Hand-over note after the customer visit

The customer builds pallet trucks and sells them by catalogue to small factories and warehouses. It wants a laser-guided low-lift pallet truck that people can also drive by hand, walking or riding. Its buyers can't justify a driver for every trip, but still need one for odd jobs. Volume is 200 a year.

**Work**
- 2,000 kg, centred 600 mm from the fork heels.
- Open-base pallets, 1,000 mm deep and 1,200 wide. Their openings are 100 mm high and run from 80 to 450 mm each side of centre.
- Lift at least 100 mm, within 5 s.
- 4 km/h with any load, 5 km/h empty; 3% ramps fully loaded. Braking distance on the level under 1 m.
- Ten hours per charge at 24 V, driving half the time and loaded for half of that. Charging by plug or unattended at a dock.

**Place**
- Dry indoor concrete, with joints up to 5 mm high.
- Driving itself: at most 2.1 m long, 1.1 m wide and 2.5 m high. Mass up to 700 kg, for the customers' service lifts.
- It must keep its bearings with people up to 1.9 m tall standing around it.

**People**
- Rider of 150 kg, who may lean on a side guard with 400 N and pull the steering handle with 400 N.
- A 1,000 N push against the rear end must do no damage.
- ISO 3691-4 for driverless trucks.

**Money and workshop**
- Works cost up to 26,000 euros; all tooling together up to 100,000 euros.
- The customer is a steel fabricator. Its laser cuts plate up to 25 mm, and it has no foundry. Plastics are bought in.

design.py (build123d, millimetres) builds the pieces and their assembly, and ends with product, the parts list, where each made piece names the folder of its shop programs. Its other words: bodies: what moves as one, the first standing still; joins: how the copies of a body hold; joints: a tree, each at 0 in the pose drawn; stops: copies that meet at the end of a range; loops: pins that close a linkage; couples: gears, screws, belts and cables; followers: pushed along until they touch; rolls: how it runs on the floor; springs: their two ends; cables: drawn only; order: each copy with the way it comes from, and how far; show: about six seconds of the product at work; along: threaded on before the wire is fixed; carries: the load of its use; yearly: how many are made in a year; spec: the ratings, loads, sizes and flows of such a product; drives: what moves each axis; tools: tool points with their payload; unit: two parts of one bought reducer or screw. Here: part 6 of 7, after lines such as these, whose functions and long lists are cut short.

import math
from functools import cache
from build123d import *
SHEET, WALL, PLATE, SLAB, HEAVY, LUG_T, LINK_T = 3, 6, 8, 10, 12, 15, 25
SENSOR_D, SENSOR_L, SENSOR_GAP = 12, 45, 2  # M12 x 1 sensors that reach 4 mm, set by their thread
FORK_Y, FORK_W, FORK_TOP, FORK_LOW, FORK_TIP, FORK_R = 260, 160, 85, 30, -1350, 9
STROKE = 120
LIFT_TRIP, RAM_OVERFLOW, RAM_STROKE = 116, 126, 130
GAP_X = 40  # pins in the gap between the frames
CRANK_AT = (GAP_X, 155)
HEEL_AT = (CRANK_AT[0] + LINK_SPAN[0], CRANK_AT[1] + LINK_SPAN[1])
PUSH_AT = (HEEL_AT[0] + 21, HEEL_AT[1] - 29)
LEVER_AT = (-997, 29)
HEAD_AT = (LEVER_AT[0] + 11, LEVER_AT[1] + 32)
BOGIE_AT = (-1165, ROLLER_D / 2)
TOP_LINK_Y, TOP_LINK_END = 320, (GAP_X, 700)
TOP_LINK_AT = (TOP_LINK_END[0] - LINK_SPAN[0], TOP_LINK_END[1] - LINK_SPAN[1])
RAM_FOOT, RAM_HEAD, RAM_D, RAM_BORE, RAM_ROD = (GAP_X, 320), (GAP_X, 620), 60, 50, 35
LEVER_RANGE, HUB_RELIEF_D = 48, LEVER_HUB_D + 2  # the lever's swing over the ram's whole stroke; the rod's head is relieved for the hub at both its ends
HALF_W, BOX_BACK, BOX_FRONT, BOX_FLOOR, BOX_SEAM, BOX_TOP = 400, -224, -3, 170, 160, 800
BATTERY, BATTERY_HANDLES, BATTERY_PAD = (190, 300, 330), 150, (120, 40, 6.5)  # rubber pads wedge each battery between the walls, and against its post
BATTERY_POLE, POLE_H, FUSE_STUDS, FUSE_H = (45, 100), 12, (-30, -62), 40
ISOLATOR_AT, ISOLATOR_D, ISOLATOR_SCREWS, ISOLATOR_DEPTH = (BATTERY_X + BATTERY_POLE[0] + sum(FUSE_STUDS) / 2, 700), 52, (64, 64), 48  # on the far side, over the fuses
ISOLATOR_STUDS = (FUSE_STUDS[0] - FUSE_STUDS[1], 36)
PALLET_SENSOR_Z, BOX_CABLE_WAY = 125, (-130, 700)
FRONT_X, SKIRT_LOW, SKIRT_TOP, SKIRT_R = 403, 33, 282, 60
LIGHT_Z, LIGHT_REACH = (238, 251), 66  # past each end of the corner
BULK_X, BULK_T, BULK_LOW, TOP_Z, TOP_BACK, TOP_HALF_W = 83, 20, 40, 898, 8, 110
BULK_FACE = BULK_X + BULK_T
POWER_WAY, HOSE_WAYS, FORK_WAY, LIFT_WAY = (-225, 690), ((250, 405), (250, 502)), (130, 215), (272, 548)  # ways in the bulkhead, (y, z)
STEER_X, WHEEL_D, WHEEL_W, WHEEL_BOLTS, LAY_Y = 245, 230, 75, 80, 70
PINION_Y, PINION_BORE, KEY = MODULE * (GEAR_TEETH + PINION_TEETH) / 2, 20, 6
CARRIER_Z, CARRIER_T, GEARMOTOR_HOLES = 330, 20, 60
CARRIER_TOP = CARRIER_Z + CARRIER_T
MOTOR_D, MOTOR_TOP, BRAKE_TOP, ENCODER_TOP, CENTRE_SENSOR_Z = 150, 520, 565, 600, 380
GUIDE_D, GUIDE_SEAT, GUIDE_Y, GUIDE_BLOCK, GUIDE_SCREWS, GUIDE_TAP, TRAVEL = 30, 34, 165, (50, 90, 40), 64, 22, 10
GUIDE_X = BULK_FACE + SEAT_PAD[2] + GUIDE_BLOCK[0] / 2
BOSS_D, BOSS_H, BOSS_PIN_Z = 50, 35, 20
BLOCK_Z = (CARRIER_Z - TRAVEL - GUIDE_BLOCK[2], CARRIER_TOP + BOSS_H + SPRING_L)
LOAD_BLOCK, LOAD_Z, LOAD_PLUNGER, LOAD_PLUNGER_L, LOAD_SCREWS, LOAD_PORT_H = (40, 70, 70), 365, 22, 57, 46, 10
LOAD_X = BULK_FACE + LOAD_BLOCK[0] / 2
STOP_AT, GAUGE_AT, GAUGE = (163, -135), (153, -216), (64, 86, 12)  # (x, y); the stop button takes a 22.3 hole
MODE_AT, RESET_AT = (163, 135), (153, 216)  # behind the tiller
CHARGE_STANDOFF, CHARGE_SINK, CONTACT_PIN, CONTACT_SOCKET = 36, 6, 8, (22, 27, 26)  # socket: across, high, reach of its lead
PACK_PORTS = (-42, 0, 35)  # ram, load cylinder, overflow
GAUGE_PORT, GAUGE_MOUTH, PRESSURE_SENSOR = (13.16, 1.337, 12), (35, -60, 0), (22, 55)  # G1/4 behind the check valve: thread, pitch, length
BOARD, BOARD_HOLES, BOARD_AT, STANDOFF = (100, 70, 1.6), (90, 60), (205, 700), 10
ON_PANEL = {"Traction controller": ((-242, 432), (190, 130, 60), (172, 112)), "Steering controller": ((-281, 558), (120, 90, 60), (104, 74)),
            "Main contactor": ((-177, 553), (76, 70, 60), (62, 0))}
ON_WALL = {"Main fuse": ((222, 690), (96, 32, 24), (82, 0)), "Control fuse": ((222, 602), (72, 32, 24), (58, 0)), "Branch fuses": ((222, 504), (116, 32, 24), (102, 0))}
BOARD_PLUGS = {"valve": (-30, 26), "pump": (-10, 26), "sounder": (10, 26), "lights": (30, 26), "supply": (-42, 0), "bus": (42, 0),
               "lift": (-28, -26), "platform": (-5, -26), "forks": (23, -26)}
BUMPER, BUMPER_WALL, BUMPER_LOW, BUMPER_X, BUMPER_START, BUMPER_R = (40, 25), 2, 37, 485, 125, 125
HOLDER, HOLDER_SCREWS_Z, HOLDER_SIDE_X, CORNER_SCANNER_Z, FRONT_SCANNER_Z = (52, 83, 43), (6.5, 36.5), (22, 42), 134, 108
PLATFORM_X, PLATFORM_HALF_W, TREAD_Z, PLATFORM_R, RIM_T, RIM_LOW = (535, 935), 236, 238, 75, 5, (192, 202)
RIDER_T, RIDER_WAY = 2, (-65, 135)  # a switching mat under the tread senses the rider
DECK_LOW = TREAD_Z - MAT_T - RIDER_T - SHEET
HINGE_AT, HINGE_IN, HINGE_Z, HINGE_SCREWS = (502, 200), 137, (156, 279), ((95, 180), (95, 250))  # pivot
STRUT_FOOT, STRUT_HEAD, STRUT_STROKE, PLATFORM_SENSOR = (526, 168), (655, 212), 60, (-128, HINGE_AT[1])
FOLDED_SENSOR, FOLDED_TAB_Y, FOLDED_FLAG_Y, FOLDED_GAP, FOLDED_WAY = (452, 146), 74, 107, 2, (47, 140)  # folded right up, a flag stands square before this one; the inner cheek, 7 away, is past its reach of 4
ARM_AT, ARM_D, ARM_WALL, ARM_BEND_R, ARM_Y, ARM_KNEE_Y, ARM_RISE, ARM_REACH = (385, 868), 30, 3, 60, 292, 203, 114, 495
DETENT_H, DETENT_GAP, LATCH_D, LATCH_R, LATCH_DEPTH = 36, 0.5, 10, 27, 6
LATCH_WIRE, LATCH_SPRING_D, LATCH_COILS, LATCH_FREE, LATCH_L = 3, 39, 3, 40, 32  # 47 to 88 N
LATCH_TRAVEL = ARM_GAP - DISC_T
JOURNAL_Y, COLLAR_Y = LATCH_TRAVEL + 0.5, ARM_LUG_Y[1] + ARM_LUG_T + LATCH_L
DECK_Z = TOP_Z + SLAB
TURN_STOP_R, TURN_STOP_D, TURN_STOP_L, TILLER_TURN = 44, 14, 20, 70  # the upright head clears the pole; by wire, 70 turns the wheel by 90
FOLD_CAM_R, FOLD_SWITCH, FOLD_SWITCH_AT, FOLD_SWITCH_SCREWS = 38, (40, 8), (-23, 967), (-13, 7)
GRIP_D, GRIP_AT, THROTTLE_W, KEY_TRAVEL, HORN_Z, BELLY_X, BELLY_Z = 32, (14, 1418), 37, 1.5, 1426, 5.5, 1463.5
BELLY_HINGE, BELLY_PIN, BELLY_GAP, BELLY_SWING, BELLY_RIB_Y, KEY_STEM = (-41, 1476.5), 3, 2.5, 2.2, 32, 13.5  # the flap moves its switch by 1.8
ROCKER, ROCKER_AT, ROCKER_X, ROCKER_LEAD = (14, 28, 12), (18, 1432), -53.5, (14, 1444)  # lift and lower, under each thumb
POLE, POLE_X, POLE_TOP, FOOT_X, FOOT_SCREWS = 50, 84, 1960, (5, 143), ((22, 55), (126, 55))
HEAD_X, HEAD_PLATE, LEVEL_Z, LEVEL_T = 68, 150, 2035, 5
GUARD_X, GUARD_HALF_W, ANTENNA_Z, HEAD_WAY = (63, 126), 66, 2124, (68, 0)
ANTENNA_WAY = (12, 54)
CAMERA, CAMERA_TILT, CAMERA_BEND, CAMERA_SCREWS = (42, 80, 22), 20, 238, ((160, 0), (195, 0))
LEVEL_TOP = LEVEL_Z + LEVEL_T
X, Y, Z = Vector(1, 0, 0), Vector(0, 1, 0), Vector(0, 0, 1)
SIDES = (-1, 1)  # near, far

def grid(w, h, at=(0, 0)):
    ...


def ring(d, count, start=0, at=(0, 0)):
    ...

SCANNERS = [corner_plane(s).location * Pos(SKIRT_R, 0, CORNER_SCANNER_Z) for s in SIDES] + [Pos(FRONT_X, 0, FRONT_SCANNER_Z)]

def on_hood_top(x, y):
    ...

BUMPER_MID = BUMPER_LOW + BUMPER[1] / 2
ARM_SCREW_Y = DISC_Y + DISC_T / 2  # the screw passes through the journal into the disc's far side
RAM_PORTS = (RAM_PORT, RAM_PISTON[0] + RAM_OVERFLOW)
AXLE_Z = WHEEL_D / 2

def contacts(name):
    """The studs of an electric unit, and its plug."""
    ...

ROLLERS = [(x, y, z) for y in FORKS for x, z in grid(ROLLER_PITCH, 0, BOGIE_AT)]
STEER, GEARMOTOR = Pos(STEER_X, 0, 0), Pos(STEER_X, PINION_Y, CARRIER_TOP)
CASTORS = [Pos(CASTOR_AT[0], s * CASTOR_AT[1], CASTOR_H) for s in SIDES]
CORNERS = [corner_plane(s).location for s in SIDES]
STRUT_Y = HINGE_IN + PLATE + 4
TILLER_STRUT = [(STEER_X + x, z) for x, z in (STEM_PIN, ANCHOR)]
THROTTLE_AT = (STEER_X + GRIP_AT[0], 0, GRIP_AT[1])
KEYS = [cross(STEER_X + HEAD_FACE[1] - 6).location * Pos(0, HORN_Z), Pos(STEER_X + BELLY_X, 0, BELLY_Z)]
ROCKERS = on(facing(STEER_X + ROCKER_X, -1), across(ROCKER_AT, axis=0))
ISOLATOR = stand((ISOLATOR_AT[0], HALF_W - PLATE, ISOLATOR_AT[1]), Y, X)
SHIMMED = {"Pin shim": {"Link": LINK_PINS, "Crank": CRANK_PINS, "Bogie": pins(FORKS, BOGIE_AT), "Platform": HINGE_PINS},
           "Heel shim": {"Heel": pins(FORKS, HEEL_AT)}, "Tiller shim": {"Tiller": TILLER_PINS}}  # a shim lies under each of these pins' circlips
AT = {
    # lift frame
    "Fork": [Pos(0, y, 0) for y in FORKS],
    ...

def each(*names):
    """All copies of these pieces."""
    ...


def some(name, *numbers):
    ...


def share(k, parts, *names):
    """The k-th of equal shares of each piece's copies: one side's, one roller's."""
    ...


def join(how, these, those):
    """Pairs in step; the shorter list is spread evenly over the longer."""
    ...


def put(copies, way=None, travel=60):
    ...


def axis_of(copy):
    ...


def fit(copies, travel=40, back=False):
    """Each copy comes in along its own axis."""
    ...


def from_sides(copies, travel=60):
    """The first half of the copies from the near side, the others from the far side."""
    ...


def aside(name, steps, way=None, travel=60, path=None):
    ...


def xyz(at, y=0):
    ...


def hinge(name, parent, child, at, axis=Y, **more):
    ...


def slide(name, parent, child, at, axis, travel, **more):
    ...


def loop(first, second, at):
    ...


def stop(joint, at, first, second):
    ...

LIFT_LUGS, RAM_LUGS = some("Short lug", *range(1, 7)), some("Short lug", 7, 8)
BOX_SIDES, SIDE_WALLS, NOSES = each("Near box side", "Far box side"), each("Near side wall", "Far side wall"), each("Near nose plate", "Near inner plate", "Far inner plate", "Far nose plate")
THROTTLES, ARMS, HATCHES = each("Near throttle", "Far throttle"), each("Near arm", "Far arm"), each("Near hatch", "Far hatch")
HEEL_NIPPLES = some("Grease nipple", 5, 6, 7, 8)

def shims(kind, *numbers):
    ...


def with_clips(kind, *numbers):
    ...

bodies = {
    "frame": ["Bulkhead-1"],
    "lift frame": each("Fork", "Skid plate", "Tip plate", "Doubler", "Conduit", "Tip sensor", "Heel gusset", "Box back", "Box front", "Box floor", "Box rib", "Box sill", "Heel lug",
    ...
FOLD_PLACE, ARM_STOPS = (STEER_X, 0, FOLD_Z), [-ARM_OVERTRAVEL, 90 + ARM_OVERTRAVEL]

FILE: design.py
joints = [
    slide("suspension", "frame", "carrier", (GUIDE_X, 0, CARRIER_Z), Z, [-TRAVEL, TRAVEL], holds_by="load"),
    slide("load plunger", "frame", "load plunger", (LOAD_X, 0, LOAD_Z), Z, [-TRAVEL, TRAVEL]),
    hinge("steering", "carrier", "drive unit", (STEER_X, 0, CARRIER_Z), Z, range=[-90, 90]),
    hinge("traction", "drive unit", "drive wheel", (STEER_X, 0, AXLE_Z)),
    hinge("layshaft", "drive unit", "layshaft", (STEER_X, LAY_Y, WHEEL_D), Z),
    hinge("traction rotor", "drive unit", "traction rotor", (STEER_X, 0, MOTOR_TOP), Z),
    hinge("pinion", "carrier", "pinion", GEARMOTOR.position, Z),
    hinge("steering rotor", "carrier", "steering rotor", GEARMOTOR.position + Z * 130, Z),
    hinge("ram pivot", "frame", "ram barrel", xyz(RAM_FOOT)),
    slide("lift", "ram barrel", "ram rod", xyz(RAM_HEAD), Z, [0, RAM_STROKE]),
    hinge("crank", "frame", "crank", xyz(CRANK_AT)),
    hinge("heel", "crank", "lift frame", xyz(HEEL_AT)),
    hinge("platform", "frame", "platform", xyz(HINGE_AT), range=[-90, 0]),  # its weight keeps it down, its gas springs keep it up
    hinge("tiller turn", "frame", "tiller base", (STEER_X, 0, DECK_Z), Z, range=[-TILLER_TURN, TILLER_TURN], holds_by="hand"),
    hinge("tiller fold", "tiller base", "tiller", FOLD_PLACE, range=[0, 90], holds_by="hand"),  # let go, its gas spring raises it from any angle, and the truck brakes
    hinge("tiller strut", "tiller", "tiller strut tube", xyz(TILLER_STRUT[0])),
    slide("tiller strut stroke", "tiller strut tube", "tiller strut rod", xyz(TILLER_STRUT[1]), Plane(AT["Tiller strut rod"][0]).z_dir, [-38, 2]),
    hinge("throttle", "tiller", "throttle", THROTTLE_AT, range=[-30, 30], holds_by="hand"),
    slide("horn key", "tiller", "horn key", KEYS[0].position, -X, [0, KEY_TRAVEL], holds_by="hand"),
    hinge("belly button", "tiller", "belly button", (STEER_X + BELLY_HINGE[0], 0, BELLY_HINGE[1]), range=[0, BELLY_SWING], holds_by="hand"),
    slide("belly plunger", "tiller", "belly plunger", KEYS[1].position, -Z, [0, 2]),
    hinge("isolator", "lift frame", "isolator knob", ISOLATOR.position, range=[0, 90], holds_by=["Isolator knob-1", "Isolator-1"]),
    hinge("mode key", "frame", "mode key", on_hood_top(*MODE_AT).origin, on_hood_top(*MODE_AT).z_dir, range=[-45, 45], holds_by=["Mode key-1", "Mode switch-1"]),
    slide("stop button", "frame", "stop button", on_hood_top(*STOP_AT).origin, -on_hood_top(*STOP_AT).z_dir, [0, 4], holds_by=["Stop button-1", "Stop switch-1"]),
]
loops = [loop("ram rod", "lift frame", xyz(RAM_HEAD)), loop("tiller strut rod", "tiller base", xyz(TILLER_STRUT[1]))]
stops = [
    stop("suspension", -TRAVEL, "Carrier-1", "Guide block-1"), stop("suspension", TRAVEL, "Stop washer-1", "Guide block-1"),
    stop("platform", 0, "Platform arm-1", "Hinge top-1"), stop("platform", -90, "Mat-1", "Hinge top-1"),
    *[stop("tiller turn", a, "Turn stop-1", "Tiller deck-1") for a in (-TILLER_TURN, TILLER_TURN)], *[stop("tiller fold", a, "Stem cheek-1", "Fold stop-1") for a in (0, 90)],
    stop("horn key", KEY_TRAVEL, "Horn key-1", "Front shell-1"), stop("belly button", 0, "Belly button-1", "Head back-1"), stop("belly button", BELLY_SWING, "Belly button-1", "Front shell-1"),
]
followers = [{"joint": "load plunger", "between": ["Load plunger-1", "Carrier-1"], "toward": -1}, {"joint": "belly plunger", "between": ["Key plunger-2", "Belly button-1"], "toward": -1}]
springs, wheels = [], [["traction", "Drive wheel-1"]]
for k, (hand, s) in enumerate(zip(("near", "far"), SIDES)):
    y, n = s * FORK_Y, k + 1
    bodies.update({
        f"{hand} top link": share(k, 2, "Top link", "Top link bush") + share(k + 1, 3, "Link shim"),
        f"{hand} rod": share(k, 2, "Push rod", "Rod head", "Rod bush", "Rod end", "Rod nut") + some("Grease nipple", n + 2),
        f"{hand} lever": share(k, 2, "Lever arm", "Lever hub", "Grease boss", "Lever bush", "Lever shim", "Rod pin") + some("Grease nipple", n) + with_clips("Bogie", n),
        f"{hand} bogie": share(k, 2, "Bogie plate", "Bogie bush", "Roller axle", "Axle spring pin", "Roller bearing inner", "Roller spacer", "Roller shim"),
        f"{hand} castor": share(k, 2, "Castor fork"),
        f"{hand} castor wheel": share(k, 2, "Castor wheel"),
        f"{hand} arm": [ARMS[k], *share(k, 2, "Arm journal", "Arm pad", "Detent disc", "Arm screw")],
        f"{hand} rocker": share(k, 2, "Rocker"),
        f"{hand} strut tube": share(k, 2, "Platform strut tube"),
        f"{hand} strut rod": share(k, 2, "Platform strut rod"),
    })
    joints += [
        hinge(f"{hand} top link", "frame", f"{hand} top link", xyz(TOP_LINK_AT, s * TOP_LINK_Y)),
        hinge(f"{hand} lever", "lift frame", f"{hand} lever", xyz(LEVER_AT, y)),
        hinge(f"{hand} rod", "crank", f"{hand} rod", xyz(PUSH_AT, y)),
        hinge(f"{hand} bogie", f"{hand} lever", f"{hand} bogie", xyz(BOGIE_AT, y), range=[-5, LEVER_RANGE + 4], holds_by="load"),  # the range in use: it has no stops, the floor levels it
        hinge(f"{hand} castor", "frame", f"{hand} castor", CASTORS[k].position, Z),
        hinge(f"{hand} castor wheel", f"{hand} castor", f"{hand} castor wheel", AT["Castor wheel"][k].position),
        {**hinge(f"{hand} arm", "frame", f"{hand} arm", xyz(ARM_AT, s * ARM_SCREW_Y)), "type": "turn-slide", "range": {"turn": ARM_STOPS, "slide": sorted((0, -s * LATCH_TRAVEL))},
         "after": {f"{hand} arm.slide": -s * LATCH_TRAVEL}, "holds_by": [f"Latch pin-{n}", f"Detent disc-{n}"]},
        hinge(f"{hand} rocker", "tiller", f"{hand} rocker", ROCKERS[k].position, range=[-8, 8], holds_by="hand"),
        hinge(f"{hand} strut", "platform", f"{hand} strut tube", xyz(STRUT_HEAD, s * STRUT_Y)),
        slide(f"{hand} strut stroke", f"{hand} strut tube", f"{hand} strut rod", xyz(STRUT_FOOT, s * STRUT_Y), Plane(AT["Platform strut rod"][k]).z_dir, [-4, STRUT_STROKE - 4]),
    ]
    for j, end in enumerate(("leading", "trailing")):
        bodies[f"{hand} {end} roller"] = share(2 * k + j, 4, "Load roller", "Roller bearing outer")
        joints.append(hinge(f"{hand} {end} roller", f"{hand} bogie", f"{hand} {end} roller", ROLLERS[2 * k + j]))
        wheels.append([f"{hand} {end} roller", f"Load roller-{2 * k + j + 1}"])
    wheels.append([f"{hand} castor wheel", f"Castor wheel-{n}"])
    loops += [loop(f"{hand} top link", "lift frame", xyz(TOP_LINK_END, s * TOP_LINK_Y)), loop(f"{hand} rod", f"{hand} lever", xyz(HEAD_AT, y)),
              loop(f"{hand} strut rod", "frame", xyz(STRUT_FOOT, s * STRUT_Y))]
    stops += [*[stop(f"{hand} arm.turn", a, f"Detent disc-{n}", f"Detent block-{n}") for a in ARM_STOPS],
              stop(f"{hand} arm.slide", 0, f"Detent disc-{n}", f"Arm lug-{n + 2}"), stop(f"{hand} arm.slide", -s * LATCH_TRAVEL, f"Detent disc-{n}", f"Arm lug-{n}")]
    springs.append({"copy": f"Latch spring-{n}", "from": ["frame", xyz(ARM_AT, s * (COLLAR_Y - LATCH_L))], "to": [f"{hand} arm", xyz(ARM_AT, s * COLLAR_Y)]})
    springs.append({"copy": f"Suspension spring-{n}", "from": ["carrier", [GUIDE_X, s * GUIDE_Y, CARRIER_TOP + BOSS_H]], "to": ["frame", [GUIDE_X, s * GUIDE_Y, BLOCK_Z[1]]]})

# Welds are MAG, made in fixtures; bores that must line up are finished after welding, and the coat comes last.
# The lever pins' seats are reamed through the forks' sides; the heel and crank lugs with an angle head, from the middle of the truck outward.
joins = [
    *join("weld", "Fork", "Box back"), *join("weld", NOSES, "Fork"), *join("weld", "Tip plate", "Fork"), *join("weld", "Doubler", "Fork"), *join("weld", "Doubler", NOSES),
    *join("weld", "Doubler", "Box back"), *join("weld", "Doubler", "Box floor"),
    *join("weld", "Skid plate", "Doubler"), *join("weld", "Skid plate", "Fork"), *join("weld", "Conduit", "Fork"), *join("weld", "Heel gusset", "Fork"), *join("weld", "Heel gusset", "Box back"),
    *[j for other in ("Box back", "Box floor", "Fork") for j in join("weld", "Heel lug", other)],
    *[j for other in ("Box back", "Box front") for j in join("weld", "Box floor", other) + join("weld", "Box rib", other) + join("weld", BOX_SIDES, other)],
    *join("weld", "Box sill", "Box back"), *join("weld", "Box sill", BOX_SIDES), *join("weld", "Lid ear", BOX_SIDES), *join("weld", LIFT_LUGS + each("Lift flag"), "Box front"),
    *join("weld", "Crank plate", "Torsion tube"), *join("weld", "Lever arm", "Lever hub"), *join("weld", "Grease boss", "Lever hub"), *join("weld", "Push rod", "Rod head"),
    *join("weld", each("Seam shield", "Shoulder shield"), "Box front"), *join("weld", "Seam strip", "Box sill"), *join("weld", "Seam strip", "Box front"), *join("weld", "Battery post", "Box floor"), *join("weld", "Arm journal", ARMS),
    *[j for these in ("Skirt", "Lift rail", "Seat pad", "Castor plate", SIDE_WALLS, "Top plate", "Top gusset", "Long lug", "Crank lug", RAM_LUGS, some("Long boss", 3, 4)) for j in join("weld", these, "Bulkhead")],
    *join("weld", "Backing plate", "Skirt"), *[j for other in ("Backing plate", "Castor plate", "Skirt") for j in join("weld", "Backing gusset", other)],
    *join("weld", "Castor plate", "Skirt"), *join("weld", SIDE_WALLS, "Castor plate"), *join("weld", "Top gusset", "Top plate"), *join("weld", "Arm lug", "Top plate"),
    *join("weld", "Detent block", some("Arm lug", 1, 2)), *join("weld", "Detent block", some("Arm lug", 3, 4)), *join("weld", "Short boss", SIDE_WALLS), *join("weld", some("Long boss", 1, 2), SIDE_WALLS),
    *join("weld", "Rod boss", "Carrier"), *join("weld", "Sensor tab", "Carrier"),
    *join("weld", each("Front strap", "Side strap", "Bumper tab"), "Bumper bar"), *join("weld", "Scanner visor", some("Scanner holder", 1, 2)), *join("weld", "Scanner wing", some("Scanner holder", 1, 2)),
    *join("weld", each("Hinge top", "Folded tab"), "Hinge back"), *join("weld", "Hinge cheek", "Hinge back"), *join("weld", "Inner cheek", "Hinge back"), *join("weld", "Hinge cheek", "Hinge top"), *join("weld", "Hinge cover", "Hinge cheek"),
    *join("weld", each("Platform rim", "Platform arm", "Strut lug"), "Platform deck"), *join("weld", each("Platform arm", "Folded flag"), "Platform neck"),
    *join("weld", each("Tiller spindle", "Tiller cheek", "Strut anchor", "Turn stop"), "Tiller base"), *join("weld", "Tiller cheek", "Fold stop"), *join("weld", each("Stem cheek", "Stem pad"), "Tiller stem"),
    *join("weld", each("Pole foot", "Screen pad", "Head beam", "Beam pad"), "Pole"), *join("weld", "Screen back", "Screen pad"), *join("weld", each("Lidar guard", "Antenna tab"), "Level plate"),
    *[j for these, those in (("Crank bush", "Crank plate"), ("Top link bush", "Top link"), ("Lug bush", "Crank lug"), ("Rod bush", "Rod head"), ("Lever bush", "Lever arm"), ("Lever bush", "Lever hub"), ("Bogie bush", "Bogie plate"),
                             ("Guide bush", "Guide block"), ("Platform bush", "Platform arm"), ("Arm bush", "Arm lug"), ("Stem bush", "Stem cheek"), ("Roller bearing outer", "Load roller"),
                             ("Axle spring pin", "Roller axle"), ("Tiller bearing outer", "Tiller housing"), ("Tiller bearing inner", "Tiller spindle"), ("Angle rotor", "Tiller spindle"),
                             ("Rod pin", some("Lever arm", 1, 3)), ("Ring dowel", "Carrier"), ("Latch pin", some("Arm lug", 3, 4)), ("Boss spring pin", "Rod boss"), ("Boss spring pin", "Guide rod"),
                             ("Anchor pin", "Strut anchor"), ("Stem pin", "Tiller stem"), ("Strut pin", each("Hinge cheek", "Strut lug")), ("Bumper grommet", "Bumper bar"),
                             ("Antenna grommet", "Level plate"), ("Charge contact", "Charge plate"),
                             ("Horn key", ["Key plunger-1"]), ("Belly pin", "Belly button"), ("Rocker switch", "Head back"), ("Beam plug", "Head beam"), ("Bumper plug", "Bumper bar"), ("Torsion plug", "Torsion tube"), ("Box grommet", "Box front"),
                             (each("Power grommet", "Fork grommet"), "Bulkhead"), (each("Scanner grommet", "Edge grommet"), "Skirt")) for j in join("press", these, those)],
    *[j for kinds in SHIMMED.values() for kind in kinds for j in join("snap", f"{kind} clip", f"{kind} pin")],  # a circlip snaps into its groove
    *[j for k in (0, 1) for j in join("press", share(k, 2, "Axle spring pin"), share(k, 2, "Bogie plate") * 2)],
    *join("glue", "Hatch striker", HATCHES * 2), *join("magnet", "Hatch striker", "Hatch magnet"),
    *join("glue", "Rider switch", "Platform deck"), *join("glue", "Mat", "Rider switch"), *join("glue", "Arm pad", ARMS), *join("glue", "Safety edge", "Bumper bar"), *join("glue", "Side light", "Skirt"), *join("glue", "Tip sensor", "Conduit"),
    *join("glue", "Screen glass", "Panel computer"), *join("glue", "Battery pad", each("Box back", "Box front", "Box rib") * 2),
    *join("glue", "Key switch", each("Front shell", "Back shell")),
]


def moved(copies, *path):
    return [{"put": each(copies) if isinstance(copies, str) else copies, "path": [list(move) for move in path]}]


def pinned(kind, *numbers, travel=70, way_in=None, shim_travel=8, shims_in=()):
    """way_in: the move that brings a pin between the frames, in line with its bore; shims_in: those that bring a shim to its pin's end."""
    name = f"{kind} pin"
    steps = [step for k in numbers for step in (moved(some(name, k), Plane(AT[name][k - 1]).z_dir * travel, way_in) if way_in else fit(some(name, k), travel))]
    for shim in shims(kind, *numbers):
        steps += moved([shim], axis_of(shim) * shim_travel, *shims_in)
    return steps + fit([c for k in numbers for c in some(f"{kind} clip", 2 * k - 1, 2 * k)], 8)


def roller_steps(k):
    one = lambda *names: share(k, 4, *names)
    rings = [[f"Roller bearing {r}-{2 * k + j}" for r in ("inner", "outer")] for j in (1, 2)]
    return put(one("Load roller")) + fit(rings[0], 20) + put(one("Roller spacer"), Y, 70) + fit(rings[1], 20)


def lever_steps(k):
    """One fork's lever, bogie and rod."""
    one, hand = (lambda *names: share(k, 2, *names)), ("near", "far")[k]
    cheek = lambda j, way: aside(f"{hand} bogie plate {j + 1}", put([one("Bogie plate")[j]]) + put([one("Bogie bush")[j]], way, 15), way, 30)
    rollers = [step for j, end in enumerate(("leading", "trailing")) for step in aside(f"{hand} {end} roller", roller_steps(2 * k + j), Y, 100)]
    bogie = (cheek(0, -Y) + put(one("Roller axle"), Y, 20) + fit(one("Axle spring pin")[::2]) + put(one("Roller shim")[::2], Y, 100) + rollers
             + put(one("Roller shim")[1::2], Y, 20) + cheek(1, Y) + fit(one("Axle spring pin")[1::2]))
    rod = put(one("Push rod")) + put(one("Rod head"), -X) + fit(one("Rod bush"), 35) + fit(some("Grease nipple", k + 3), 10) + put(one("Rod nut"), X) + put(one("Rod end", "Rod end ball"), X)
    return (put(one("Lever hub")) + fit(one("Grease boss"), 10) + from_sides(one("Lever arm")) + fit(one("Lever bush"), 35) + fit(some("Grease nipple", k + 1), 10)
            + aside(f"{hand} bogie", bogie, -Z, 100) + pinned("Bogie", k + 1, travel=145) + aside(f"{hand} rod", rod, Z, 60) + fit(one("Rod pin"), 135))


def clamped(switch, nuts):
    return fit(switch, 50) + fit(nuts[::2], 35, True) + fit(nuts[1::2], 35)


crank = (put("Torsion tube") + from_sides(some("Crank plate", 2, 3), 100) + from_sides(some("Crank plate", 1, 4))
         + [step for k in (0, 1) for step in from_sides(share(k, 2, "Crank bush"), 30)] + fit(HEEL_NIPPLES, 10) + fit("Torsion plug", 15))
drive_frame = (
    put("Bulkhead") + put(each("Crank lug", "Lift rail") + RAM_LUGS, -X) + put(each("Long lug", "Seat pad"), X) + put("Castor plate", X) + put("Skirt", X, 420) + put("Backing plate", Z, 120) + put("Backing gusset", Z, 120) + put("Top plate", Z)
    + put(some("Arm lug", 1, 2), -Z) + from_sides("Detent block") + from_sides(some("Arm lug", 3, 4)) + put("Top gusset", X, 220) + put(SIDE_WALLS, Z, 760) + fit("Short boss") + fit("Long boss")
    + fit("Lug bush", 30) + put(some("Arm bush", 1), -Y, 80) + put(some("Arm bush", 2), Y, 80) + from_sides(some("Arm bush", 3, 4), 30) + fit("Latch pin", 30))
carrier = (
    put("Carrier") + put(each("Rod boss", "Sensor tab"), Z) + put(each("Steering reducer", "Steering shaft", "Steering stator", "Steering rotor"), Z, 90) + fit("Gearmotor screw")
    + put("Pinion key", X, 8) + put("Steering pinion", -Z, 30) + fit("Pinion washer", 10) + fit("Pinion screw", 25))
drive_unit = (
    put(each("Gearbox case", "Gearbox layshaft", "Gearbox output", "Traction stator", "Traction rotor", "Traction brake", "Traction encoder")) + put("Drive wheel", -Y, 90) + fit("Wheel bolt")
    + put("Steering gear", Z, 330) + put(each("Slewing inner", "Slewing outer"), Z, 310) + fit("Inner ring screw", 70)
    + aside("carrier", carrier, path=[[0, 4, 0], [0, 0, 340]]) + fit("Ring dowel") + fit("Outer ring screw") + fit("Centre switch", 50) + fit(some("Sensor nut", 2)) + put("Guide rod", Z, 130) + fit("Boss spring pin", 55) + put("Suspension spring", Z, 250)
    + [step for k in range(4) for step in aside(f"guide block {k + 1}", put([each("Guide block")[k]]) + fit([each("Guide bush")[k]]), Z if k > 1 else -Z, 70)]
    + fit("Stop washer", 10) + fit("Stop screw") + fit("Preload screw", 55))
lift_frame = (
    put("Box back") + put("Fork", -X) + put("Doubler", X, 900) + put("Tip plate", -Z) + put(NOSES[::2], -Y) + put(NOSES[1::2], Y) + put("Skid plate", -Z) + put("Conduit", -Z) + from_sides("Heel gusset")
    + put("Box floor", X) + put("Heel lug", X, 220) + put("Battery post", Z) + put("Box rib", X) + put("Box front", X) + put(LIFT_LUGS + each("Lift flag"), X) + from_sides(BOX_SIDES) + from_sides("Box sill") + put("Lid ear", Z)
    + put(each("Seam shield", "Shoulder shield", "Seam strip"), X) + fit("Box grommet") + fit("Tip sensor") + fit("Pallet sensor", 50) + fit(some("Sensor nut", 1))
    + aside("near lever", lever_steps(0), -Z, 120) + aside("far lever", lever_steps(1), -Z, 120) + put("Lever shim", -Z) + fit("Lever pin", 170) + fit("Lever screw", 9)
    + aside("crank", crank, path=[[5, 0, 0], [0, 0, -200]]) + pinned("Crank", 3, 4, travel=110)
    + put("Crank shim", (-X - Z).normalized(), 120) + pinned("Heel", 1, 2, travel=140))
tiller_base = (
    put("Tiller base") + put("Tiller spindle", -Z) + put("Strut anchor", Z) + put("Tiller cheek", Z) + fit("Fold stop", 90) + put("Turn stop", Z, 25) + put("Tiller switch", -X, 60) + fit("Switch screw", 15))
tiller_bearing = (
    put("Tiller housing") + fit(some("Tiller bearing inner", 1) + some("Tiller bearing outer", 1), 15) + fit(some("Tiller bearing inner", 2) + some("Tiller bearing outer", 2), 15)
    + put("Tiller deck", Z) + fit("Housing screw") + aside("tiller base", tiller_base, Z, 120) + fit("Spindle clip") + put(each("Angle sensor", "Angle rotor"), -Z, 40) + fit("Angle sensor screw", 50))
tiller = (
    put(each("Tiller strut tube", "Tiller strut rod"), Z) + fit("Anchor pin", 60)
    + aside("stem", put("Tiller stem") + put("Stem pad", -X) + put("Stem cheek", -Z) + from_sides("Stem bush", 12), Z, 300) + pinned("Tiller", 1, travel=100) + fit("Stem pin", 60)
    + fit("Shroud standoff", 12) + moved("Tiller shroud", Z * 10, X * 3, Z * 480) + fit("Shroud screw") + put("Back shell", -X) + fit("Stem sleeve", 10) + fit("Stem washer", 10) + fit("Stem screw")
    + put(some("Key switch", 2) + some("Key plunger", 2), Z, 20) + aside("throttle", put(each("Throttle sensor", "Throttle shaft")) + from_sides(THROTTLES, 25) + fit("Throttle screw"), X, 70) + fit("Throttle sensor screw", 15)
    + aside("front shell", put("Front shell") + put("Head front", X) + fit(some("Cover screw", 1, 2, 3, 4)) + put(some("Key switch", 1) + some("Key plunger", 1), X, 20) + put("Horn key", X, 15), X)
    + fit("Shell screw") + put("Head back", -X) + fit(some("Cover screw", 5, 6, 7, 8)) + [step for k in (0, 1) for step in fit(share(k, 2, "Rocker switch", "Rocker"), 20)]
    + put("Belly button", Z, 20) + fit("Belly pin", 80))
lidar = (
    put("Level plate") + put(each("Lidar guard", "Antenna tab"), Z) + fit("Antenna grommet") + put(each("Lidar", "Lidar window", "Lidar cap"), Z, 140) + put("Roof post", Z, 140) + fit("Lidar screw")
    + put("Lidar roof", Z) + fit("Roof screw") + fit("Antenna", 15))
pole = (
    put("Pole") + put("Pole foot", -Z) + put("Head beam", Z) + put(each("Beam pad", "Screen pad"), X) + put("Screen back", X) + put("Screen case", X) + fit("Case sleeve", 10) + fit("Case screw", 55)
    + put(each("Panel computer", "Screen glass"), X) + fit("Screen screw") + fit(each("Beam plug", "Beam screw")) + put("Head plate", Z) + fit("Head screw") + put("Camera bracket", Z) + fit("Bracket screw") + fit("Camera", 30, True)
    + fit("Camera screw") + fit("Level stud") + fit(some("Level nut", 1, 2, 3)) + aside("lidar", lidar, Z, 30) + fit(some("Level nut", 4, 5, 6), 15))
platform = (
    put("Platform deck") + put("Platform arm", -Z) + put("Strut lug", -Z) + put("Platform neck", Z) + put("Folded flag", -Z) + put("Platform rim", X) + from_sides("Platform bush", 20) + put("Rider switch", Z) + put("Mat", Z))
hood = put("Hood") + fit(each("Stop switch", "Stop button"), 55) + fit(each("Mode switch", "Mode key"), 55) + fit(each("Gauge", "Reset button"), 30) + fit("Ring nut", 50)


def scanner_steps(k):
    way = Plane(SCANNERS[k]).x_dir
    holder = some("Scanner holder", k + 1)
    if k < 2:
        bracket = aside(f"scanner bracket {k + 1}", put(holder) + put(some("Scanner visor", k + 1), Z) + put(share(k, 2, "Scanner wing"), -Z), way, 100) + fit(share(k, 2, "Holder screw"), 15)
    else:
        bracket = put("Scanner spacer", way, 130) + put(holder, way, 130) + fit("Spacer screw")
    return bracket + put(some("Scanner", k + 1), way, 70) + put(share(k, 3, "Scanner shim"), way, 50) + fit(share(k, 3, "Scanner screw"), 15)


# In service, the isolator makes the truck dead from outside. The lid comes off with two screws, and each battery with one more, from above.
# Each hatch comes off with two screws: the near one, over the charging plate, for the fuses, the far one for the oil and the brake. The guards stay on.
# With the forks raised, a load roller drops out once two spring pins and its axle are pushed out.
order = (
    aside("drive frame", drive_frame)
    + [step for k in (0, 1) for step in put(some("Side light", k + 1), -Plane(CORNERS[k]).x_dir, 12)]
    + [step for k in (0, 1) for step in put(share(k, 2, "Castor top", "Castor fork", "Castor wheel"), -Z, 160)] + [step for j, s in enumerate(SIDES) for step in moved(each("Castor screw")[j::2], Z * -26, Y * (10 * s), Z * -130)]
    + aside("hinge", put("Hinge back") + put("Hinge top", Z) + put("Folded tab", X) + put("Inner cheek", X) + from_sides("Hinge cheek") + from_sides("Hinge cover"), X) + fit("Hinge bolt") + fit(each("Platform switch", "Arm switch"), 50) + fit(some("Sensor nut", 3, 4, 5), 30)
    + fit(each("Power grommet", "Fork grommet"), 320) + fit(each("Scanner grommet", "Edge grommet"), 30) + clamped("Lift switch", some("Switch nut", 1, 2, 3, 4)) + fit("Folded switch", 50) + moved(some("Switch nut", 5), Y * 26.5, X * 100) + fit(some("Switch nut", 6), 35)
    + moved("Computer", X * 20, Z * -110, X * 320) + fit(each("Safety controller", "Converter", "Sounder", "Charge contactor", "Buffer"), 320) + fit("Frame unit screw") + fit("Standoff", 15) + fit("Interface board", 30) + fit("Board screw")
    + put(each("Load cylinder", "Load plunger"), X, 320) + fit("Load screw", 60) + aside("drive unit", drive_unit, path=[[4, 0, 0], [0, 0, -640]]) + fit("Block screw")
    + put(each("Ram barrel", "Ram rod"), -X, 80) + pinned("Link", 5)
    + [step for k, hand in enumerate(("near", "far")) for step in aside(f"{hand} top link", put(share(k, 2, "Top link")) + fit(share(k, 2, "Top link bush"), 30), -X, 220)]
    + put(some("Link shim", 5, 6, 9, 10), X) + pinned("Link", 1, 2, shim_travel=40, shims_in=[Z * 220])
    + aside("lift frame", lift_frame, -X, 150) + put(some("Link shim", 1, 2, 3, 4), -Z) + pinned("Crank", 1, 2, travel=95, way_in=Z * -200)
    + put(some("Link shim", 7, 8, 11, 12), Z) + pinned("Link", 3, 4, way_in=Z * 300)
    + pinned("Link", 6, travel=170, way_in=Z * 380, shim_travel=120, shims_in=[Z * 380])
    + moved(each("Pump block", "Pump motor", "Oil tank"), Z * 70, X * 220) + fit("Pump screw") + fit("Pressure sensor", 15) + fit(each(*ON_WALL, "Hatch magnet")) + fit("Fuse screw")
    + aside("power panel", put("Power panel") + fit(each(*ON_PANEL), 30) + fit("Panel unit screw"), X, 280) + fit("Panel screw") + scanner_steps(2)
    + aside("bumper", put("Bumper bar") + put(each("Front strap", "Side strap"), Z) + put("Bumper tab", Z) + fit(each("Bumper grommet", "Bumper plug")) + put("Safety edge", X, 420), X, 400)
    + fit(each("Bumper screw", "Strap screw"), 15)
    + scanner_steps(0) + scanner_steps(1)
    + aside("platform", platform, X, 120) + pinned("Platform", 1, 2, travel=50, shims_in=[Z * -60, X * 500])
    + [step for k in (0, 1) for step in put(share(k, 2, "Platform strut tube", "Platform strut rod"), -Z, 60)] + fit("Strut pin", 25)
    + aside("tiller bearing", tiller_bearing, Z, 120) + fit("Deck screw") + tiller + aside("pole", pole, Z, 200) + fit("Foot screw")
    + fit("Battery pad", 20) + put("Battery", Z, 640) + [step for k, s in enumerate(SIDES) for step in moved(share(k, 2, "Battery bar"), Y * (15 * s), Z * 320)] + fit("Battery screw") + fit("Terminal fuse") + fit("Terminal screw")
    + fit(each("Isolator", "Isolator knob"), 60, True) + fit("Isolator screw") + fit("Charging socket", 60, True) + fit("Port plate", 10) + fit("Port screw") + put("Box lid", Z, 130) + fit("Lid sleeve") + fit("Lid screw")
    + fit("Contact socket") + fit("Charge standoff", 50) + aside("charging plate", put("Charge plate") + fit("Charge contact", 45, True), -Y, 50) + fit("Charge sleeve") + fit("Charge screw")
    + aside("hood", hood, X, 460) + fit("Hood sleeve") + fit(some("Hood washer", 5, 6)) + fit("Hood screw") + aside("set screw", put("Set screw") + put("Set nut", -Z, 20), Z, 30)

    + [step for k, hand in enumerate(("near", "far")) for step in moved(share(k, 2, "Detent disc"), Y * (-SIDES[k] * (LATCH_DEPTH + 0.5)), X * 100)
       + aside(f"{hand} arm", put([ARMS[k]]) + fit(share(k, 2, "Arm journal"), 30, True) + fit(share(k, 2, "Latch spring"), 100, True), Y * SIDES[k], 120)] + fit("Arm screw", 70) + put("Arm pad", X, 300)
    + fit("Cap standoff", 15) + put("Arm cap", X, 130) + fit("Cap screw", 15)
    + [step for k, hand in enumerate(("near", "far")) for step in aside(f"{hand} hatch", put([HATCHES[k]]) + fit(each("Hatch striker")[k::2], 40, True), Y * SIDES[k], 60)]
    + fit("Hatch sleeve") + fit(some("Hood washer", 1, 2, 3, 4)) + fit("Hatch screw"))

RED, BLUE, PHASE, SIGNAL, DATA, HOSE = "red plastic", "#20306a plastic", "orange plastic", "grey plastic", "#1d1d1e plastic", "black rubber"
BEND = 3.3  # radius of a cable's bends, in diameters


def spot(name, number, *point):
    return (AT[name][number - 1] * Pos(*point)).position


def stud(name, k):
    return spot(name, 1, *contacts(name)[0][k])


def ring_lug(name, k, way):
    """Where a lead leaves a stud sideways."""
    return stud(name, k) + axis_of(f"{name}-1") * 5.2 + way * 3


def plug(name, y=0, z=0):
    return spot(name, 1, *contacts(name)[1]) + Y * y + Z * z


def socket(name, y=0):
    return spot("Interface board", 1, *BOARD_PLUGS[name], BOARD[2]) + Y * y


def corners(way):
    """Points, and between them steps: "x310 z" runs along x to 310, then along z to the height of the next point."""
    points = []
    for item, following in zip(way, [*way[1:], None]):
        for step in item.split() if isinstance(item, str) else ():
            k = "xyz".index(step[0])
            points.append(Vector(*[(float(step[1:]) if step[1:] else tuple(following)[k]) if j == k else v for j, v in enumerate(points[-1])]))
        if not isinstance(item, str) and (not points or (Vector(item) - points[-1]).length > 0.01):
            points.append(Vector(item))
    return [p for p, before, after in zip(points, [None, *points], [*points[1:], None]) if before is None or after is None or (p - before).get_angle(after - p) > 0.1]


def cable(d, finish, *legs):
    """Each leg is tied to one body; from leg to leg the cable hangs in a free loop."""
    through = []
    for body, *way in legs:
        points = corners(way)
        ways = [(b - a).normalized() for a, b in zip(points, points[1:])]
        stations = [(points[0], ways[0])]
        for corner, before, after in zip(points[1:], ways, ways[1:]):
            cut = BEND * d * math.tan(math.radians(before.get_angle(after)) / 2)
            stations += [(corner - before * cut, before), (corner + after * cut, after)]
        stations.append((points[-1], ways[-1]))
        through += [[body, list(p), list(way)] for k, (p, way) in enumerate(stations) if not k or (p - stations[k - 1][0]).length > 1]
    return {"d": d, "finish": finish, "through": through}


def pole(number, x, y):
    """A battery's terminal: the poles stand toward the hood, the data sockets toward the forks."""
    return spot("Battery", number, BATTERY_POLE[0] * x, BATTERY_POLE[1] * y, BATTERY[2] + POLE_H)


def fused(k):
    return spot("Terminal fuse", 1, FUSE_STUDS[k], 0, FUSE_H)


def barrel(number):
    return spot("Contact socket", number, CONTACT_SOCKET[2], 0, CONTACT_SOCKET[1] / 2)


def isolated(k):
    return spot("Isolator", 1, *grid(*ISOLATOR_STUDS)[k], -ISOLATOR_DEPTH)


def tail(name, number=1):
    return spot(name, number, 0, 0, SENSOR_L)


def out_of_box(y, z, low=500):
    """Through the box's front, and down into the loop that takes up the lift."""
    return (BOX_FRONT - 20, BOX_CABLE_WAY[0] + y, BOX_CABLE_WAY[1] + z), f"x{GAP_X + z} z{low}"


def into_frame(y, z, low=560):
    return (GAP_X - z, POWER_WAY[0] - y, low), "z x", (BULK_FACE + 5, POWER_WAY[0] - y, POWER_WAY[1] + z)


def rocker_lead(s):
    y, z = s * ROCKER_LEAD[0], ROCKER_LEAD[1]
    return (STEER_X + ROCKER_X + ROCKER[2], y, z), "x z", (STEER_X, y, GRIP_AT[1] + 18)


def under_box(y):
    """Close under the box's floor, over the torsion tube."""
    return "x-150 y z x", (0, y, BOX_FLOOR - 10)


def ram_hose(z):
    return [spot("Ram barrel", 1, 0, y, z) for y in (170, 48)]


def past_steering(x):
    """Up the steering axis, and over into the loop that takes up the turn."""
    return (STEER_X + x, -6, 670), "z700"


MOTOR_STUDS = [(*p, MOTOR_TOP + 14) for p in ring(130, 18, 250, (STEER_X, 0))[:3]]
CORNER_WAYS = [[(p * Pos(x, 0, HOLDER[2] / 2)).position for x in (8, -24)] for p in SCANNERS[:2]]

# Rails: battery 25.6 V (two modules in series), fused on its plus pole: 250 A for the main lead (35 mm2), 80 A for the charging socket; the isolator breaks both.
#   Behind the slow 200 A main fuse: main contactor, 10 A control fuse, and charge contactor, which makes the side contacts live only in the dock (107 A, 16 mm2).
#   Switched plus, from the main contactor: traction controller (70 A, 180 A peak) and, through the branch fuses, pump motor (80 A fuse, own start relay)
#   and steering controller (50 A fuse; 20 A, 60 A peak). All peaks together are 310 A, for seconds.
#   Key plus 8 A, through control fuse and key switch: the converter, and both controllers' key inputs. These keep them awake while the contactor is open,
#   and precharge their links; the contactor closes only once both report 90% of the battery's voltage. Key off, nothing draws.
#   Control 24 V 6 A, from the converter: computer, interface board and their sensors.
#   Held 24 V 3 A, from the converter through the buffer, which lasts 5 s after key or isolator: safety controller, its sensors, and the brake's second stage.
# Traction controller: motor U V W, the brake's first stage, encoder, tiller switch, and the tiller head (throttle, belly button, lift and lower rockers, horn).
#   The belly button reverses the truck there, without the computer.
# Steering controller: motor, its absolute encoder, centre switch, tiller angle.
# Safety controller, in: stop button, safety edge, three scanners, key (hand or automatic), reset, wheel speed, steering angle, belly button, rider switch,
#   platform folded, both arms folded, forks up, lift pressure, links charged, the charging plug's pilot, the contactor's mirror contact.
#   Out: two channels that each stop the drives (main contactor; safe torque off of both controllers), the brake's second stage, pump relay, lowering valve, and the
#   scanners' fields, chosen by mode, speed, load, steering and docking. Warning fields go to the computer, which slows down. After a stop it waits for the reset.
#   Automatic needs platform and arms folded; by hand, the platform is folded or has a rider on it; nothing drives with the charger plugged in.
# Interface board: pump relay and lowering valve (both in series with the safety controller), sounder, lights out; forks down, platform down, fork tip and pallet sensors in.
# Computer: lidar, camera, screen, antenna, safety controller and charge contactor; CAN bus to both controllers, board, gauge and batteries.
cables = [
    cable(10, RED, ("lift frame", pole(1, 1, 1), "z750 y z", pole(2, 1, -1))),  # battery link
    cable(10, RED, ("lift frame", fused(0), "z y", isolated(3))),  # battery to isolator
    cable(10, RED, ("lift frame", isolated(2), "y30 z610 y z x", *out_of_box(15, 0)), ("frame", *into_frame(15, 0), "x275", (275, ring_lug("Main fuse", 1, X).Y, stud("Main fuse", 1).Z), ring_lug("Main fuse", 1, X))),  # battery plus
    cable(10, BLUE, ("lift frame", pole(1, 1, -1), "z y x", *out_of_box(-15, 0)), ("frame", *into_frame(-15, 0), "x320", stud("Traction controller", 3) + X * 56, stud("Traction controller", 3))),  # battery minus
    cable(10, RED, ("frame", ring_lug("Main fuse", 0, X), "x y z", ring_lug("Main contactor", 1, Z))),  # fuse to contactor
    cable(10, RED, ("frame", ring_lug("Main contactor", 0, -Z), ring_lug("Traction controller", 4, Z))),  # switched plus
    cable(8, RED, ("frame", stud("Main contactor", 0), "x296 z y x", ring_lug("Branch fuses", 1, X))),  # switched plus to the branch fuses
    cable(8, PHASE, ("drive unit", MOTOR_STUDS[0], "z590", *past_steering(-10)), ("frame", (STEER_X - 10, -112, 700), "z650 x300 y z x", stud("Traction controller", 0))),  # traction motor U
    cable(8, PHASE, ("drive unit", MOTOR_STUDS[1], "z590", *past_steering(0)), ("frame", (STEER_X, -112, 700), "z670 y-330 x300 z y x", stud("Traction controller", 1))),  # traction motor V
    cable(8, PHASE, ("drive unit", MOTOR_STUDS[2], "z590", *past_steering(10)), ("frame", (STEER_X + 10, -112, 700), "z660 y x360 z540 x300 z x", stud("Traction controller", 2))),  # traction motor W
    cable(8, RED, ("frame", ring_lug("Branch fuses", 0, X), "x262 y-338 z635 x172 y230 x y z", spot("Pump motor", 1, 22, 0, 202))),  # pump plus
    cable(8, BLUE, ("frame", ring_lug("Traction controller", 3, Z), "z560 x330 z660 y x z", spot("Pump motor", 1, -22, 0, 202))),  # pump minus
    cable(7, RED, ("lift frame", fused(1), "z y", isolated(1))),  # fuse to isolator, for the socket
    cable(7, RED, ("lift frame", spot("Charging socket", 1, 10, 0, -50), "y-310 z790 x-190 y320 z x y", isolated(0))),  # charging socket plus
    cable(7, BLUE, ("lift frame", spot("Charging socket", 1, -10, 0, -50), "y x-200 z550 x z", pole(1, 1, -1) - X * 9)),  # charging socket minus
    cable(4, SIGNAL, ("lift frame", spot("Charging socket", 1, 0, -16, -50), "y-320 x-40 z y x", *out_of_box(0, -14, 560)), ("frame", *into_frame(0, -14, 620), "x140 z740 y x180 z x", plug("Safety controller", -9))),  # charger pilot
    cable(8, RED, ("frame", barrel(2), "x297 z280 y-250 z y x", stud("Charge contactor", 0))),  # charging contact plus
    cable(8, BLUE, ("frame", barrel(1), "z270 y-350 y-320 x330 z400 x y z", ring_lug("Traction controller", 3, -Z))),  # charging contact minus
    cable(8, RED, ("frame", stud("Charge contactor", 1), "x190 z650 y x300 z x", stud("Main contactor", 1))),  # charge contactor to the main contactor's live stud
    cable(6, RED, ("frame", ring_lug("Branch fuses", 2, X), "x285 y z x", stud("Steering controller", 2))),  # steering plus
    cable(6, BLUE, ("frame", ring_lug("Traction controller", 3, -Z) - Y * 7, "z460 x310 z y x", stud("Steering controller", 1))),  # steering minus
    cable(10, PHASE, ("carrier", spot("Steering stator", 1, 10, -6, 210), "z580"), ("frame", (STEER_X + 70, PINION_Y - 6, 640), "x350 y-190 z520 y z x", stud("Steering controller", 0))),  # steering motor
    cable(5, SIGNAL, ("drive unit", (STEER_X - 42, -6, BRAKE_TOP), "z620", *past_steering(-19)), ("frame", (STEER_X - 19, -112, 700), "z640 x320 y z x", plug("Traction controller", 20))),  # brake, first stage
    cable(5, SIGNAL, ("drive unit", (STEER_X - 42, 6, BRAKE_TOP), "z620", (STEER_X - 19, 6, 670), "z700"), ("frame", (STEER_X - 19, 112, 700), "z660 x190 z y x", plug("Safety controller", -49.5, 5))),  # brake, second stage
    cable(5, SIGNAL, ("drive unit", (STEER_X + 19, -6, ENCODER_TOP), "z700"), ("frame", (STEER_X + 19, -112, 700), "z660 x310 y z x", plug("Traction controller", 40))),  # traction encoder
    cable(5, SIGNAL, ("carrier", spot("Steering stator", 1, 10, 6, 210), "z600"), ("frame", (STEER_X + 70, PINION_Y + 6, 640), "x360 y-190 z y x", plug("Steering controller", 30))),  # steering encoder
    cable(4, SIGNAL, ("carrier", tail("Centre switch"), "x386 z430"), ("frame", (386, -50, 470), "y z x", plug("Steering controller", 20))),  # centre switch
    cable(4, RED, ("frame", ring_lug("Main fuse", 0, -Z), ring_lug("Control fuse", 1, Z))),  # control feed
    cable(4, RED, ("frame", ring_lug("Control fuse", 0, X), "x251 y-349 z730 y-280 z800 x y80 z840 y z", spot("Mode switch", 1, -5, -4, -46))),  # control fuse to key switch
    cable(4, RED, ("frame", spot("Mode switch", 1, 5, 4, -46), "z760 y-140 x280 z y x", plug("Traction controller", 10))),  # key feed and precharge, traction
    cable(4, RED, ("frame", spot("Mode switch", 1, 5, 0, -46), "z768 y-146 x280 z y x", plug("Steering controller"))),  # key feed and precharge, steering
    cable(4, RED, ("frame", spot("Mode switch", 1, 5, -4, -46), "z800 y z x", stud("Converter", 2))),  # converter plus
    cable(4, BLUE, ("frame", ring_lug("Steering controller", 1, Z), "z610 x220 y z x", stud("Converter", 0))),  # converter minus
    cable(5, SIGNAL, ("frame", plug("Converter", 30), "x170 z740 y z x", plug("Computer", -60))),  # computer supply
    cable(5, SIGNAL, ("frame", plug("Converter", 20), "x185 z y x", stud("Buffer", 0))),  # buffer supply
    cable(5, SIGNAL, ("frame", stud("Buffer", 1), "x185 y z x", plug("Safety controller", -36))),  # held supply of the safety controller
    cable(5, SIGNAL, ("frame", plug("Converter", 10), "x170 y130 z y x", socket("supply"))),  # board supply
    cable(5, SIGNAL, ("frame", spot("Stop switch", 1, 0, 0, -46), "z x200 y x", stud("Safety controller", 0))),  # stop button
    cable(4, SIGNAL, ("frame", spot("Mode switch", 1, 0, 4, -46), "z800 y110 z x190 y x", plug("Safety controller", -63))),  # hand or automatic
    cable(4, SIGNAL, ("frame", spot("Reset button", 1, 0, 0, -24), "z850 y250 x180 y z x", plug("Safety controller", 18))),  # reset
    cable(5, SIGNAL, ("frame", stud("Safety controller", 1), "x180 z780 y-130 x220 z x290 y x", plug("Main contactor"))),  # contactor coil and mirror contact
    cable(6, SIGNAL, ("frame", stud("Safety controller", 3), "x290 y-350 z y x", plug("Traction controller", -60))),  # safe torque off, wheel speed and belly button
    cable(5, SIGNAL, ("frame", plug("Safety controller", -45), "x360 y z x", plug("Steering controller", -30))),  # safe torque off and steering angle
    cable(5, DATA, ("frame", plug("Computer", 45), "x180 z730 y z x", plug("Safety controller", -54))),  # warning fields, mode and state to the computer
    cable(6, DATA, ("frame", stud("Computer", 1), "x180 y-70 z800 y z880 x z", (POLE_X + 4, -7, DECK_Z), "z x", spot("Panel computer", 1, -7, 0, 0))),  # screen
    cable(6, DATA, ("frame", stud("Computer", 2), "x174 z882 x z", (POLE_X - 8, 0, LEVEL_TOP))),  # lidar
    cable(5, DATA, ("frame", stud("Computer", 4), "x170 y z880 x z", (POLE_X + 2, 8, DECK_Z), "z x", spot("Camera", 1, -CAMERA[0] / 2, 8, -CAMERA[2] / 2))),  # camera
    cable(3, DATA, ("frame", stud("Computer", 3), "x165 z870 y5.5 x76 z2016 y x z", (*ANTENNA_WAY, ANTENNA_Z), "y x", spot("Antenna", 1, 0, 0, -LEVEL_T))),  # antenna
    cable(4, SIGNAL, ("frame", plug("Computer", 30), "x190 z730 y z x", plug("Charge contactor"))),  # charge contactor coil
    cable(5, DATA, ("tiller", spot("Throttle sensor", 1, -8, 12, -18), "z1125", (STEER_X - 12, 9.5, 1085), "z1060"), ("tiller base", (STEER_X - 12, 9.5, 985), "z974", (STEER_X, 0, 946), "z830"), ("frame", (STEER_X - 25, 0, 790), "x200 y-100 z x290 y x", plug("Traction controller", 60))),  # tiller head
    cable(3, SIGNAL, ("tiller base", spot("Tiller switch", 1, -FOLD_SWITCH[0] / 2, 0, FOLD_SWITCH[1] / 2), "x189 z945", (STEER_X - 25, -4.2, 945), "x245 z812"), ("frame", (STEER_X - 25, -5, 778), "x210 y-100 z410 x280 y z x", plug("Traction controller"))),  # tiller switch
    cable(2, SIGNAL, ("tiller", spot("Key switch", 1, 0, 0, 0), spot("Throttle sensor", 1, 8, 0, HORN_Z - GRIP_AT[1]))),  # horn switch
    cable(2, SIGNAL, ("tiller", spot("Key switch", 2, 0, 0, 0), (STEER_X + BELLY_X, 0, GRIP_AT[1] + 18))),  # belly switch
    cable(2, SIGNAL, ("tiller", *rocker_lead(-1))),  # near rocker
    cable(2, SIGNAL, ("tiller", *rocker_lead(1))),  # far rocker
    cable(4, SIGNAL, ("frame", spot("Angle sensor", 1, 0, -25, -30), "z780 x320 z650 y z x", plug("Steering controller", 10))),  # tiller angle
    cable(5, DATA, ("frame", plug("Computer", -40), "x170 z730 y-110 z520 x290 y z x", plug("Traction controller", -20))),  # bus to traction
    cable(5, DATA, ("frame", plug("Traction controller", -40), "x290 z420 y-340 z490 y z x", plug("Steering controller", -20))),  # bus to steering
    cable(5, DATA, ("frame", plug("Computer", 60), "x190 z y x", socket("bus"))),  # bus to board
    cable(4, DATA, ("frame", spot("Gauge", 1, 0, 0, -16), "z880 z x200 y-110 x170 y x", stud("Computer", 0))),  # bus to gauge
    cable(5, DATA, ("lift frame", pole(1, -1, -1), "z540 x-200 y z x", *out_of_box(0, 14)), ("frame", *into_frame(0, 14), "x130 y x180 z x", plug("Computer", -50))),  # bus to battery
    cable(5, DATA, ("lift frame", pole(1, -1, 1), "z570 x-120 y x z", pole(2, -1, -1))),  # bus between the batteries
    cable(5, DATA, ("frame", *CORNER_WAYS[0], "z190 y-250 x130 z720 y x180 z x", plug("Safety controller", -18))),  # near scanner
    cable(5, DATA, ("frame", *CORNER_WAYS[1], "z650 y330 x220 z y x", plug("Safety controller", 63))),  # far scanner
    cable(4, DATA, ("frame", spot("Scanner", 3, 8, 0, HOLDER[2] / 2), "x386 y210 x270 z y x", plug("Safety controller", 54))),  # front scanner
    cable(4, SIGNAL, ("frame", (BUMPER_X + BUMPER[0] / 2, 0, BUMPER_MID), "x386 y210 z140 x280 z x190 y x", plug("Safety controller", 45))),  # safety edge
    cable(4, SIGNAL, ("frame", tail("Folded switch"), "y", (FRONT_X + 20, *FOLDED_WAY), "x370 z300 y z730 x180 z x", plug("Safety controller", 36))),  # platform folded
    cable(4, SIGNAL, ("platform", (PLATFORM_X[0] + 1, RIDER_WAY[0], DECK_LOW + SHEET + RIDER_T / 2), "x z", xyz(HINGE_AT, RIDER_WAY[0])), ("frame", (FRONT_X + 40, *RIDER_WAY), "x370 z730 y x180 z x", plug("Safety controller", 27))),  # rider switch
    cable(4, SIGNAL, ("frame", tail("Arm switch", 1), "x260 z810 x190 y z x", plug("Safety controller"))),  # near arm folded
    cable(4, SIGNAL, ("frame", tail("Arm switch", 2), "x260 z840 y x190 z x", plug("Safety controller", 9))),  # far arm folded
    cable(5, SIGNAL, ("frame", spot("Pump block", 1, 90, -25, 0), "x380 z450 y220 x220 z y180 x180 y x", stud("Safety controller", 2))),  # lowering valve
    cable(5, SIGNAL, ("frame", plug("Safety controller", -27), "x200 y210 z y x", socket("valve"))),  # board to safety controller, for the lowering valve
    cable(5, SIGNAL, ("frame", spot("Pump motor", 1, 0, -28, 190), "z650 x200 z y x", plug("Safety controller", 22.5, 5))),  # pump relay
    cable(5, SIGNAL, ("frame", plug("Safety controller", -5, 5), "x205 z x", socket("pump"))),  # board to safety controller, for the pump relay
    cable(5, SIGNAL, ("frame", spot("Pressure sensor", 1, 0, 0, PRESSURE_SENSOR[1]), "y160 x335 y z x", plug("Safety controller", 13.5, 5))),  # lift pressure
    cable(4, SIGNAL, ("frame", stud("Sounder", 1), "x178 y z x", socket("sounder"))),  # sounder
    cable(4, SIGNAL, ("frame", (FRONT_X - WALL - 3, -290, sum(LIGHT_Z) / 2), "x380 z300 y z270 x140 z x", socket("lights", -2.5))),  # near light
    cable(4, SIGNAL, ("frame", (FRONT_X - WALL - 3, 290, sum(LIGHT_Z) / 2), "x330 y z580 x130 z x", socket("lights", 2.5))),  # far light
    cable(4, SIGNAL, ("frame", tail("Lift switch", 1), f"y{LIFT_WAY[0] - 4} z{LIFT_WAY[1]} x130 z y x", socket("lift"))),  # forks down
    cable(4, SIGNAL, ("frame", tail("Lift switch", 2), f"y{LIFT_WAY[0] + 4} z{LIFT_WAY[1]} x190 z y x", plug("Safety controller", 40.5, 5))),  # forks up
    cable(4, SIGNAL, ("frame", tail("Platform switch"), "x350 z630 y z x", socket("platform"))),  # platform switch
    cable(4, SIGNAL, ("lift frame", spot("Tip sensor", 1, 0, 0, -30) + Y * 2, *under_box(-FORK_WAY[0])), ("frame", (BULK_X - 10, -FORK_WAY[0], FORK_WAY[1]), "x z50 y180 z240 y z640 x150 z x", socket("forks", -5))),  # near fork tip
    cable(4, SIGNAL, ("lift frame", spot("Tip sensor", 2, 0, 0, -30) - Y * 2, *under_box(FORK_WAY[0] + 4)), ("frame", (BULK_X - 10, FORK_WAY[0] + 4, FORK_WAY[1]), "x130 y z x", socket("forks", 5))),  # far fork tip
    cable(4, SIGNAL, ("lift frame", tail("Pallet sensor"), *under_box(FORK_WAY[0] - 4)), ("frame", (BULK_X - 10, FORK_WAY[0] - 4, FORK_WAY[1]), "x136 y z x", socket("forks"))),  # pallet sensor
    cable(13, HOSE, ("frame", spot("Pump block", 1, -70, PACK_PORTS[0], 0), "x90"), ("ram barrel", *ram_hose(RAM_PORTS[0]))),  # hydraulic hose DN 6, 225 bar
    cable(10, HOSE, ("frame", spot("Pump block", 1, -70, PACK_PORTS[2], 0), "x150 z y x", (90, *HOSE_WAYS[1])), ("ram barrel", *ram_hose(RAM_PORTS[1]))),  # overflow hose DN 6, to the tank
    cable(8, HOSE, ("frame", spot("Pump block", 1, -70, PACK_PORTS[1], 0), "x z480 x180 y130 x y z", spot("Load cylinder", 1, 0, 0, LOAD_BLOCK[2] + LOAD_PORT_H))),  # hydraulic hose DN 4 to the load cylinder, 225 bar
]

FOLDED = {"platform": -90, "near arm.turn": 90, "far arm.turn": 90}
UNLATCHED = {"near arm.slide": LATCH_TRAVEL, "far arm.slide": -LATCH_TRAVEL}
LEVER_SWINGS = {0: 0, STROKE / 2: 20.7, STROKE: 43.7}  # at each lift; the bogies turn back by as much, and stay level
DOWN, HALF_UP, UP = ({"lift": lift, "near bogie": swing, "far bogie": swing} for lift, swing in LEVER_SWINGS.items())
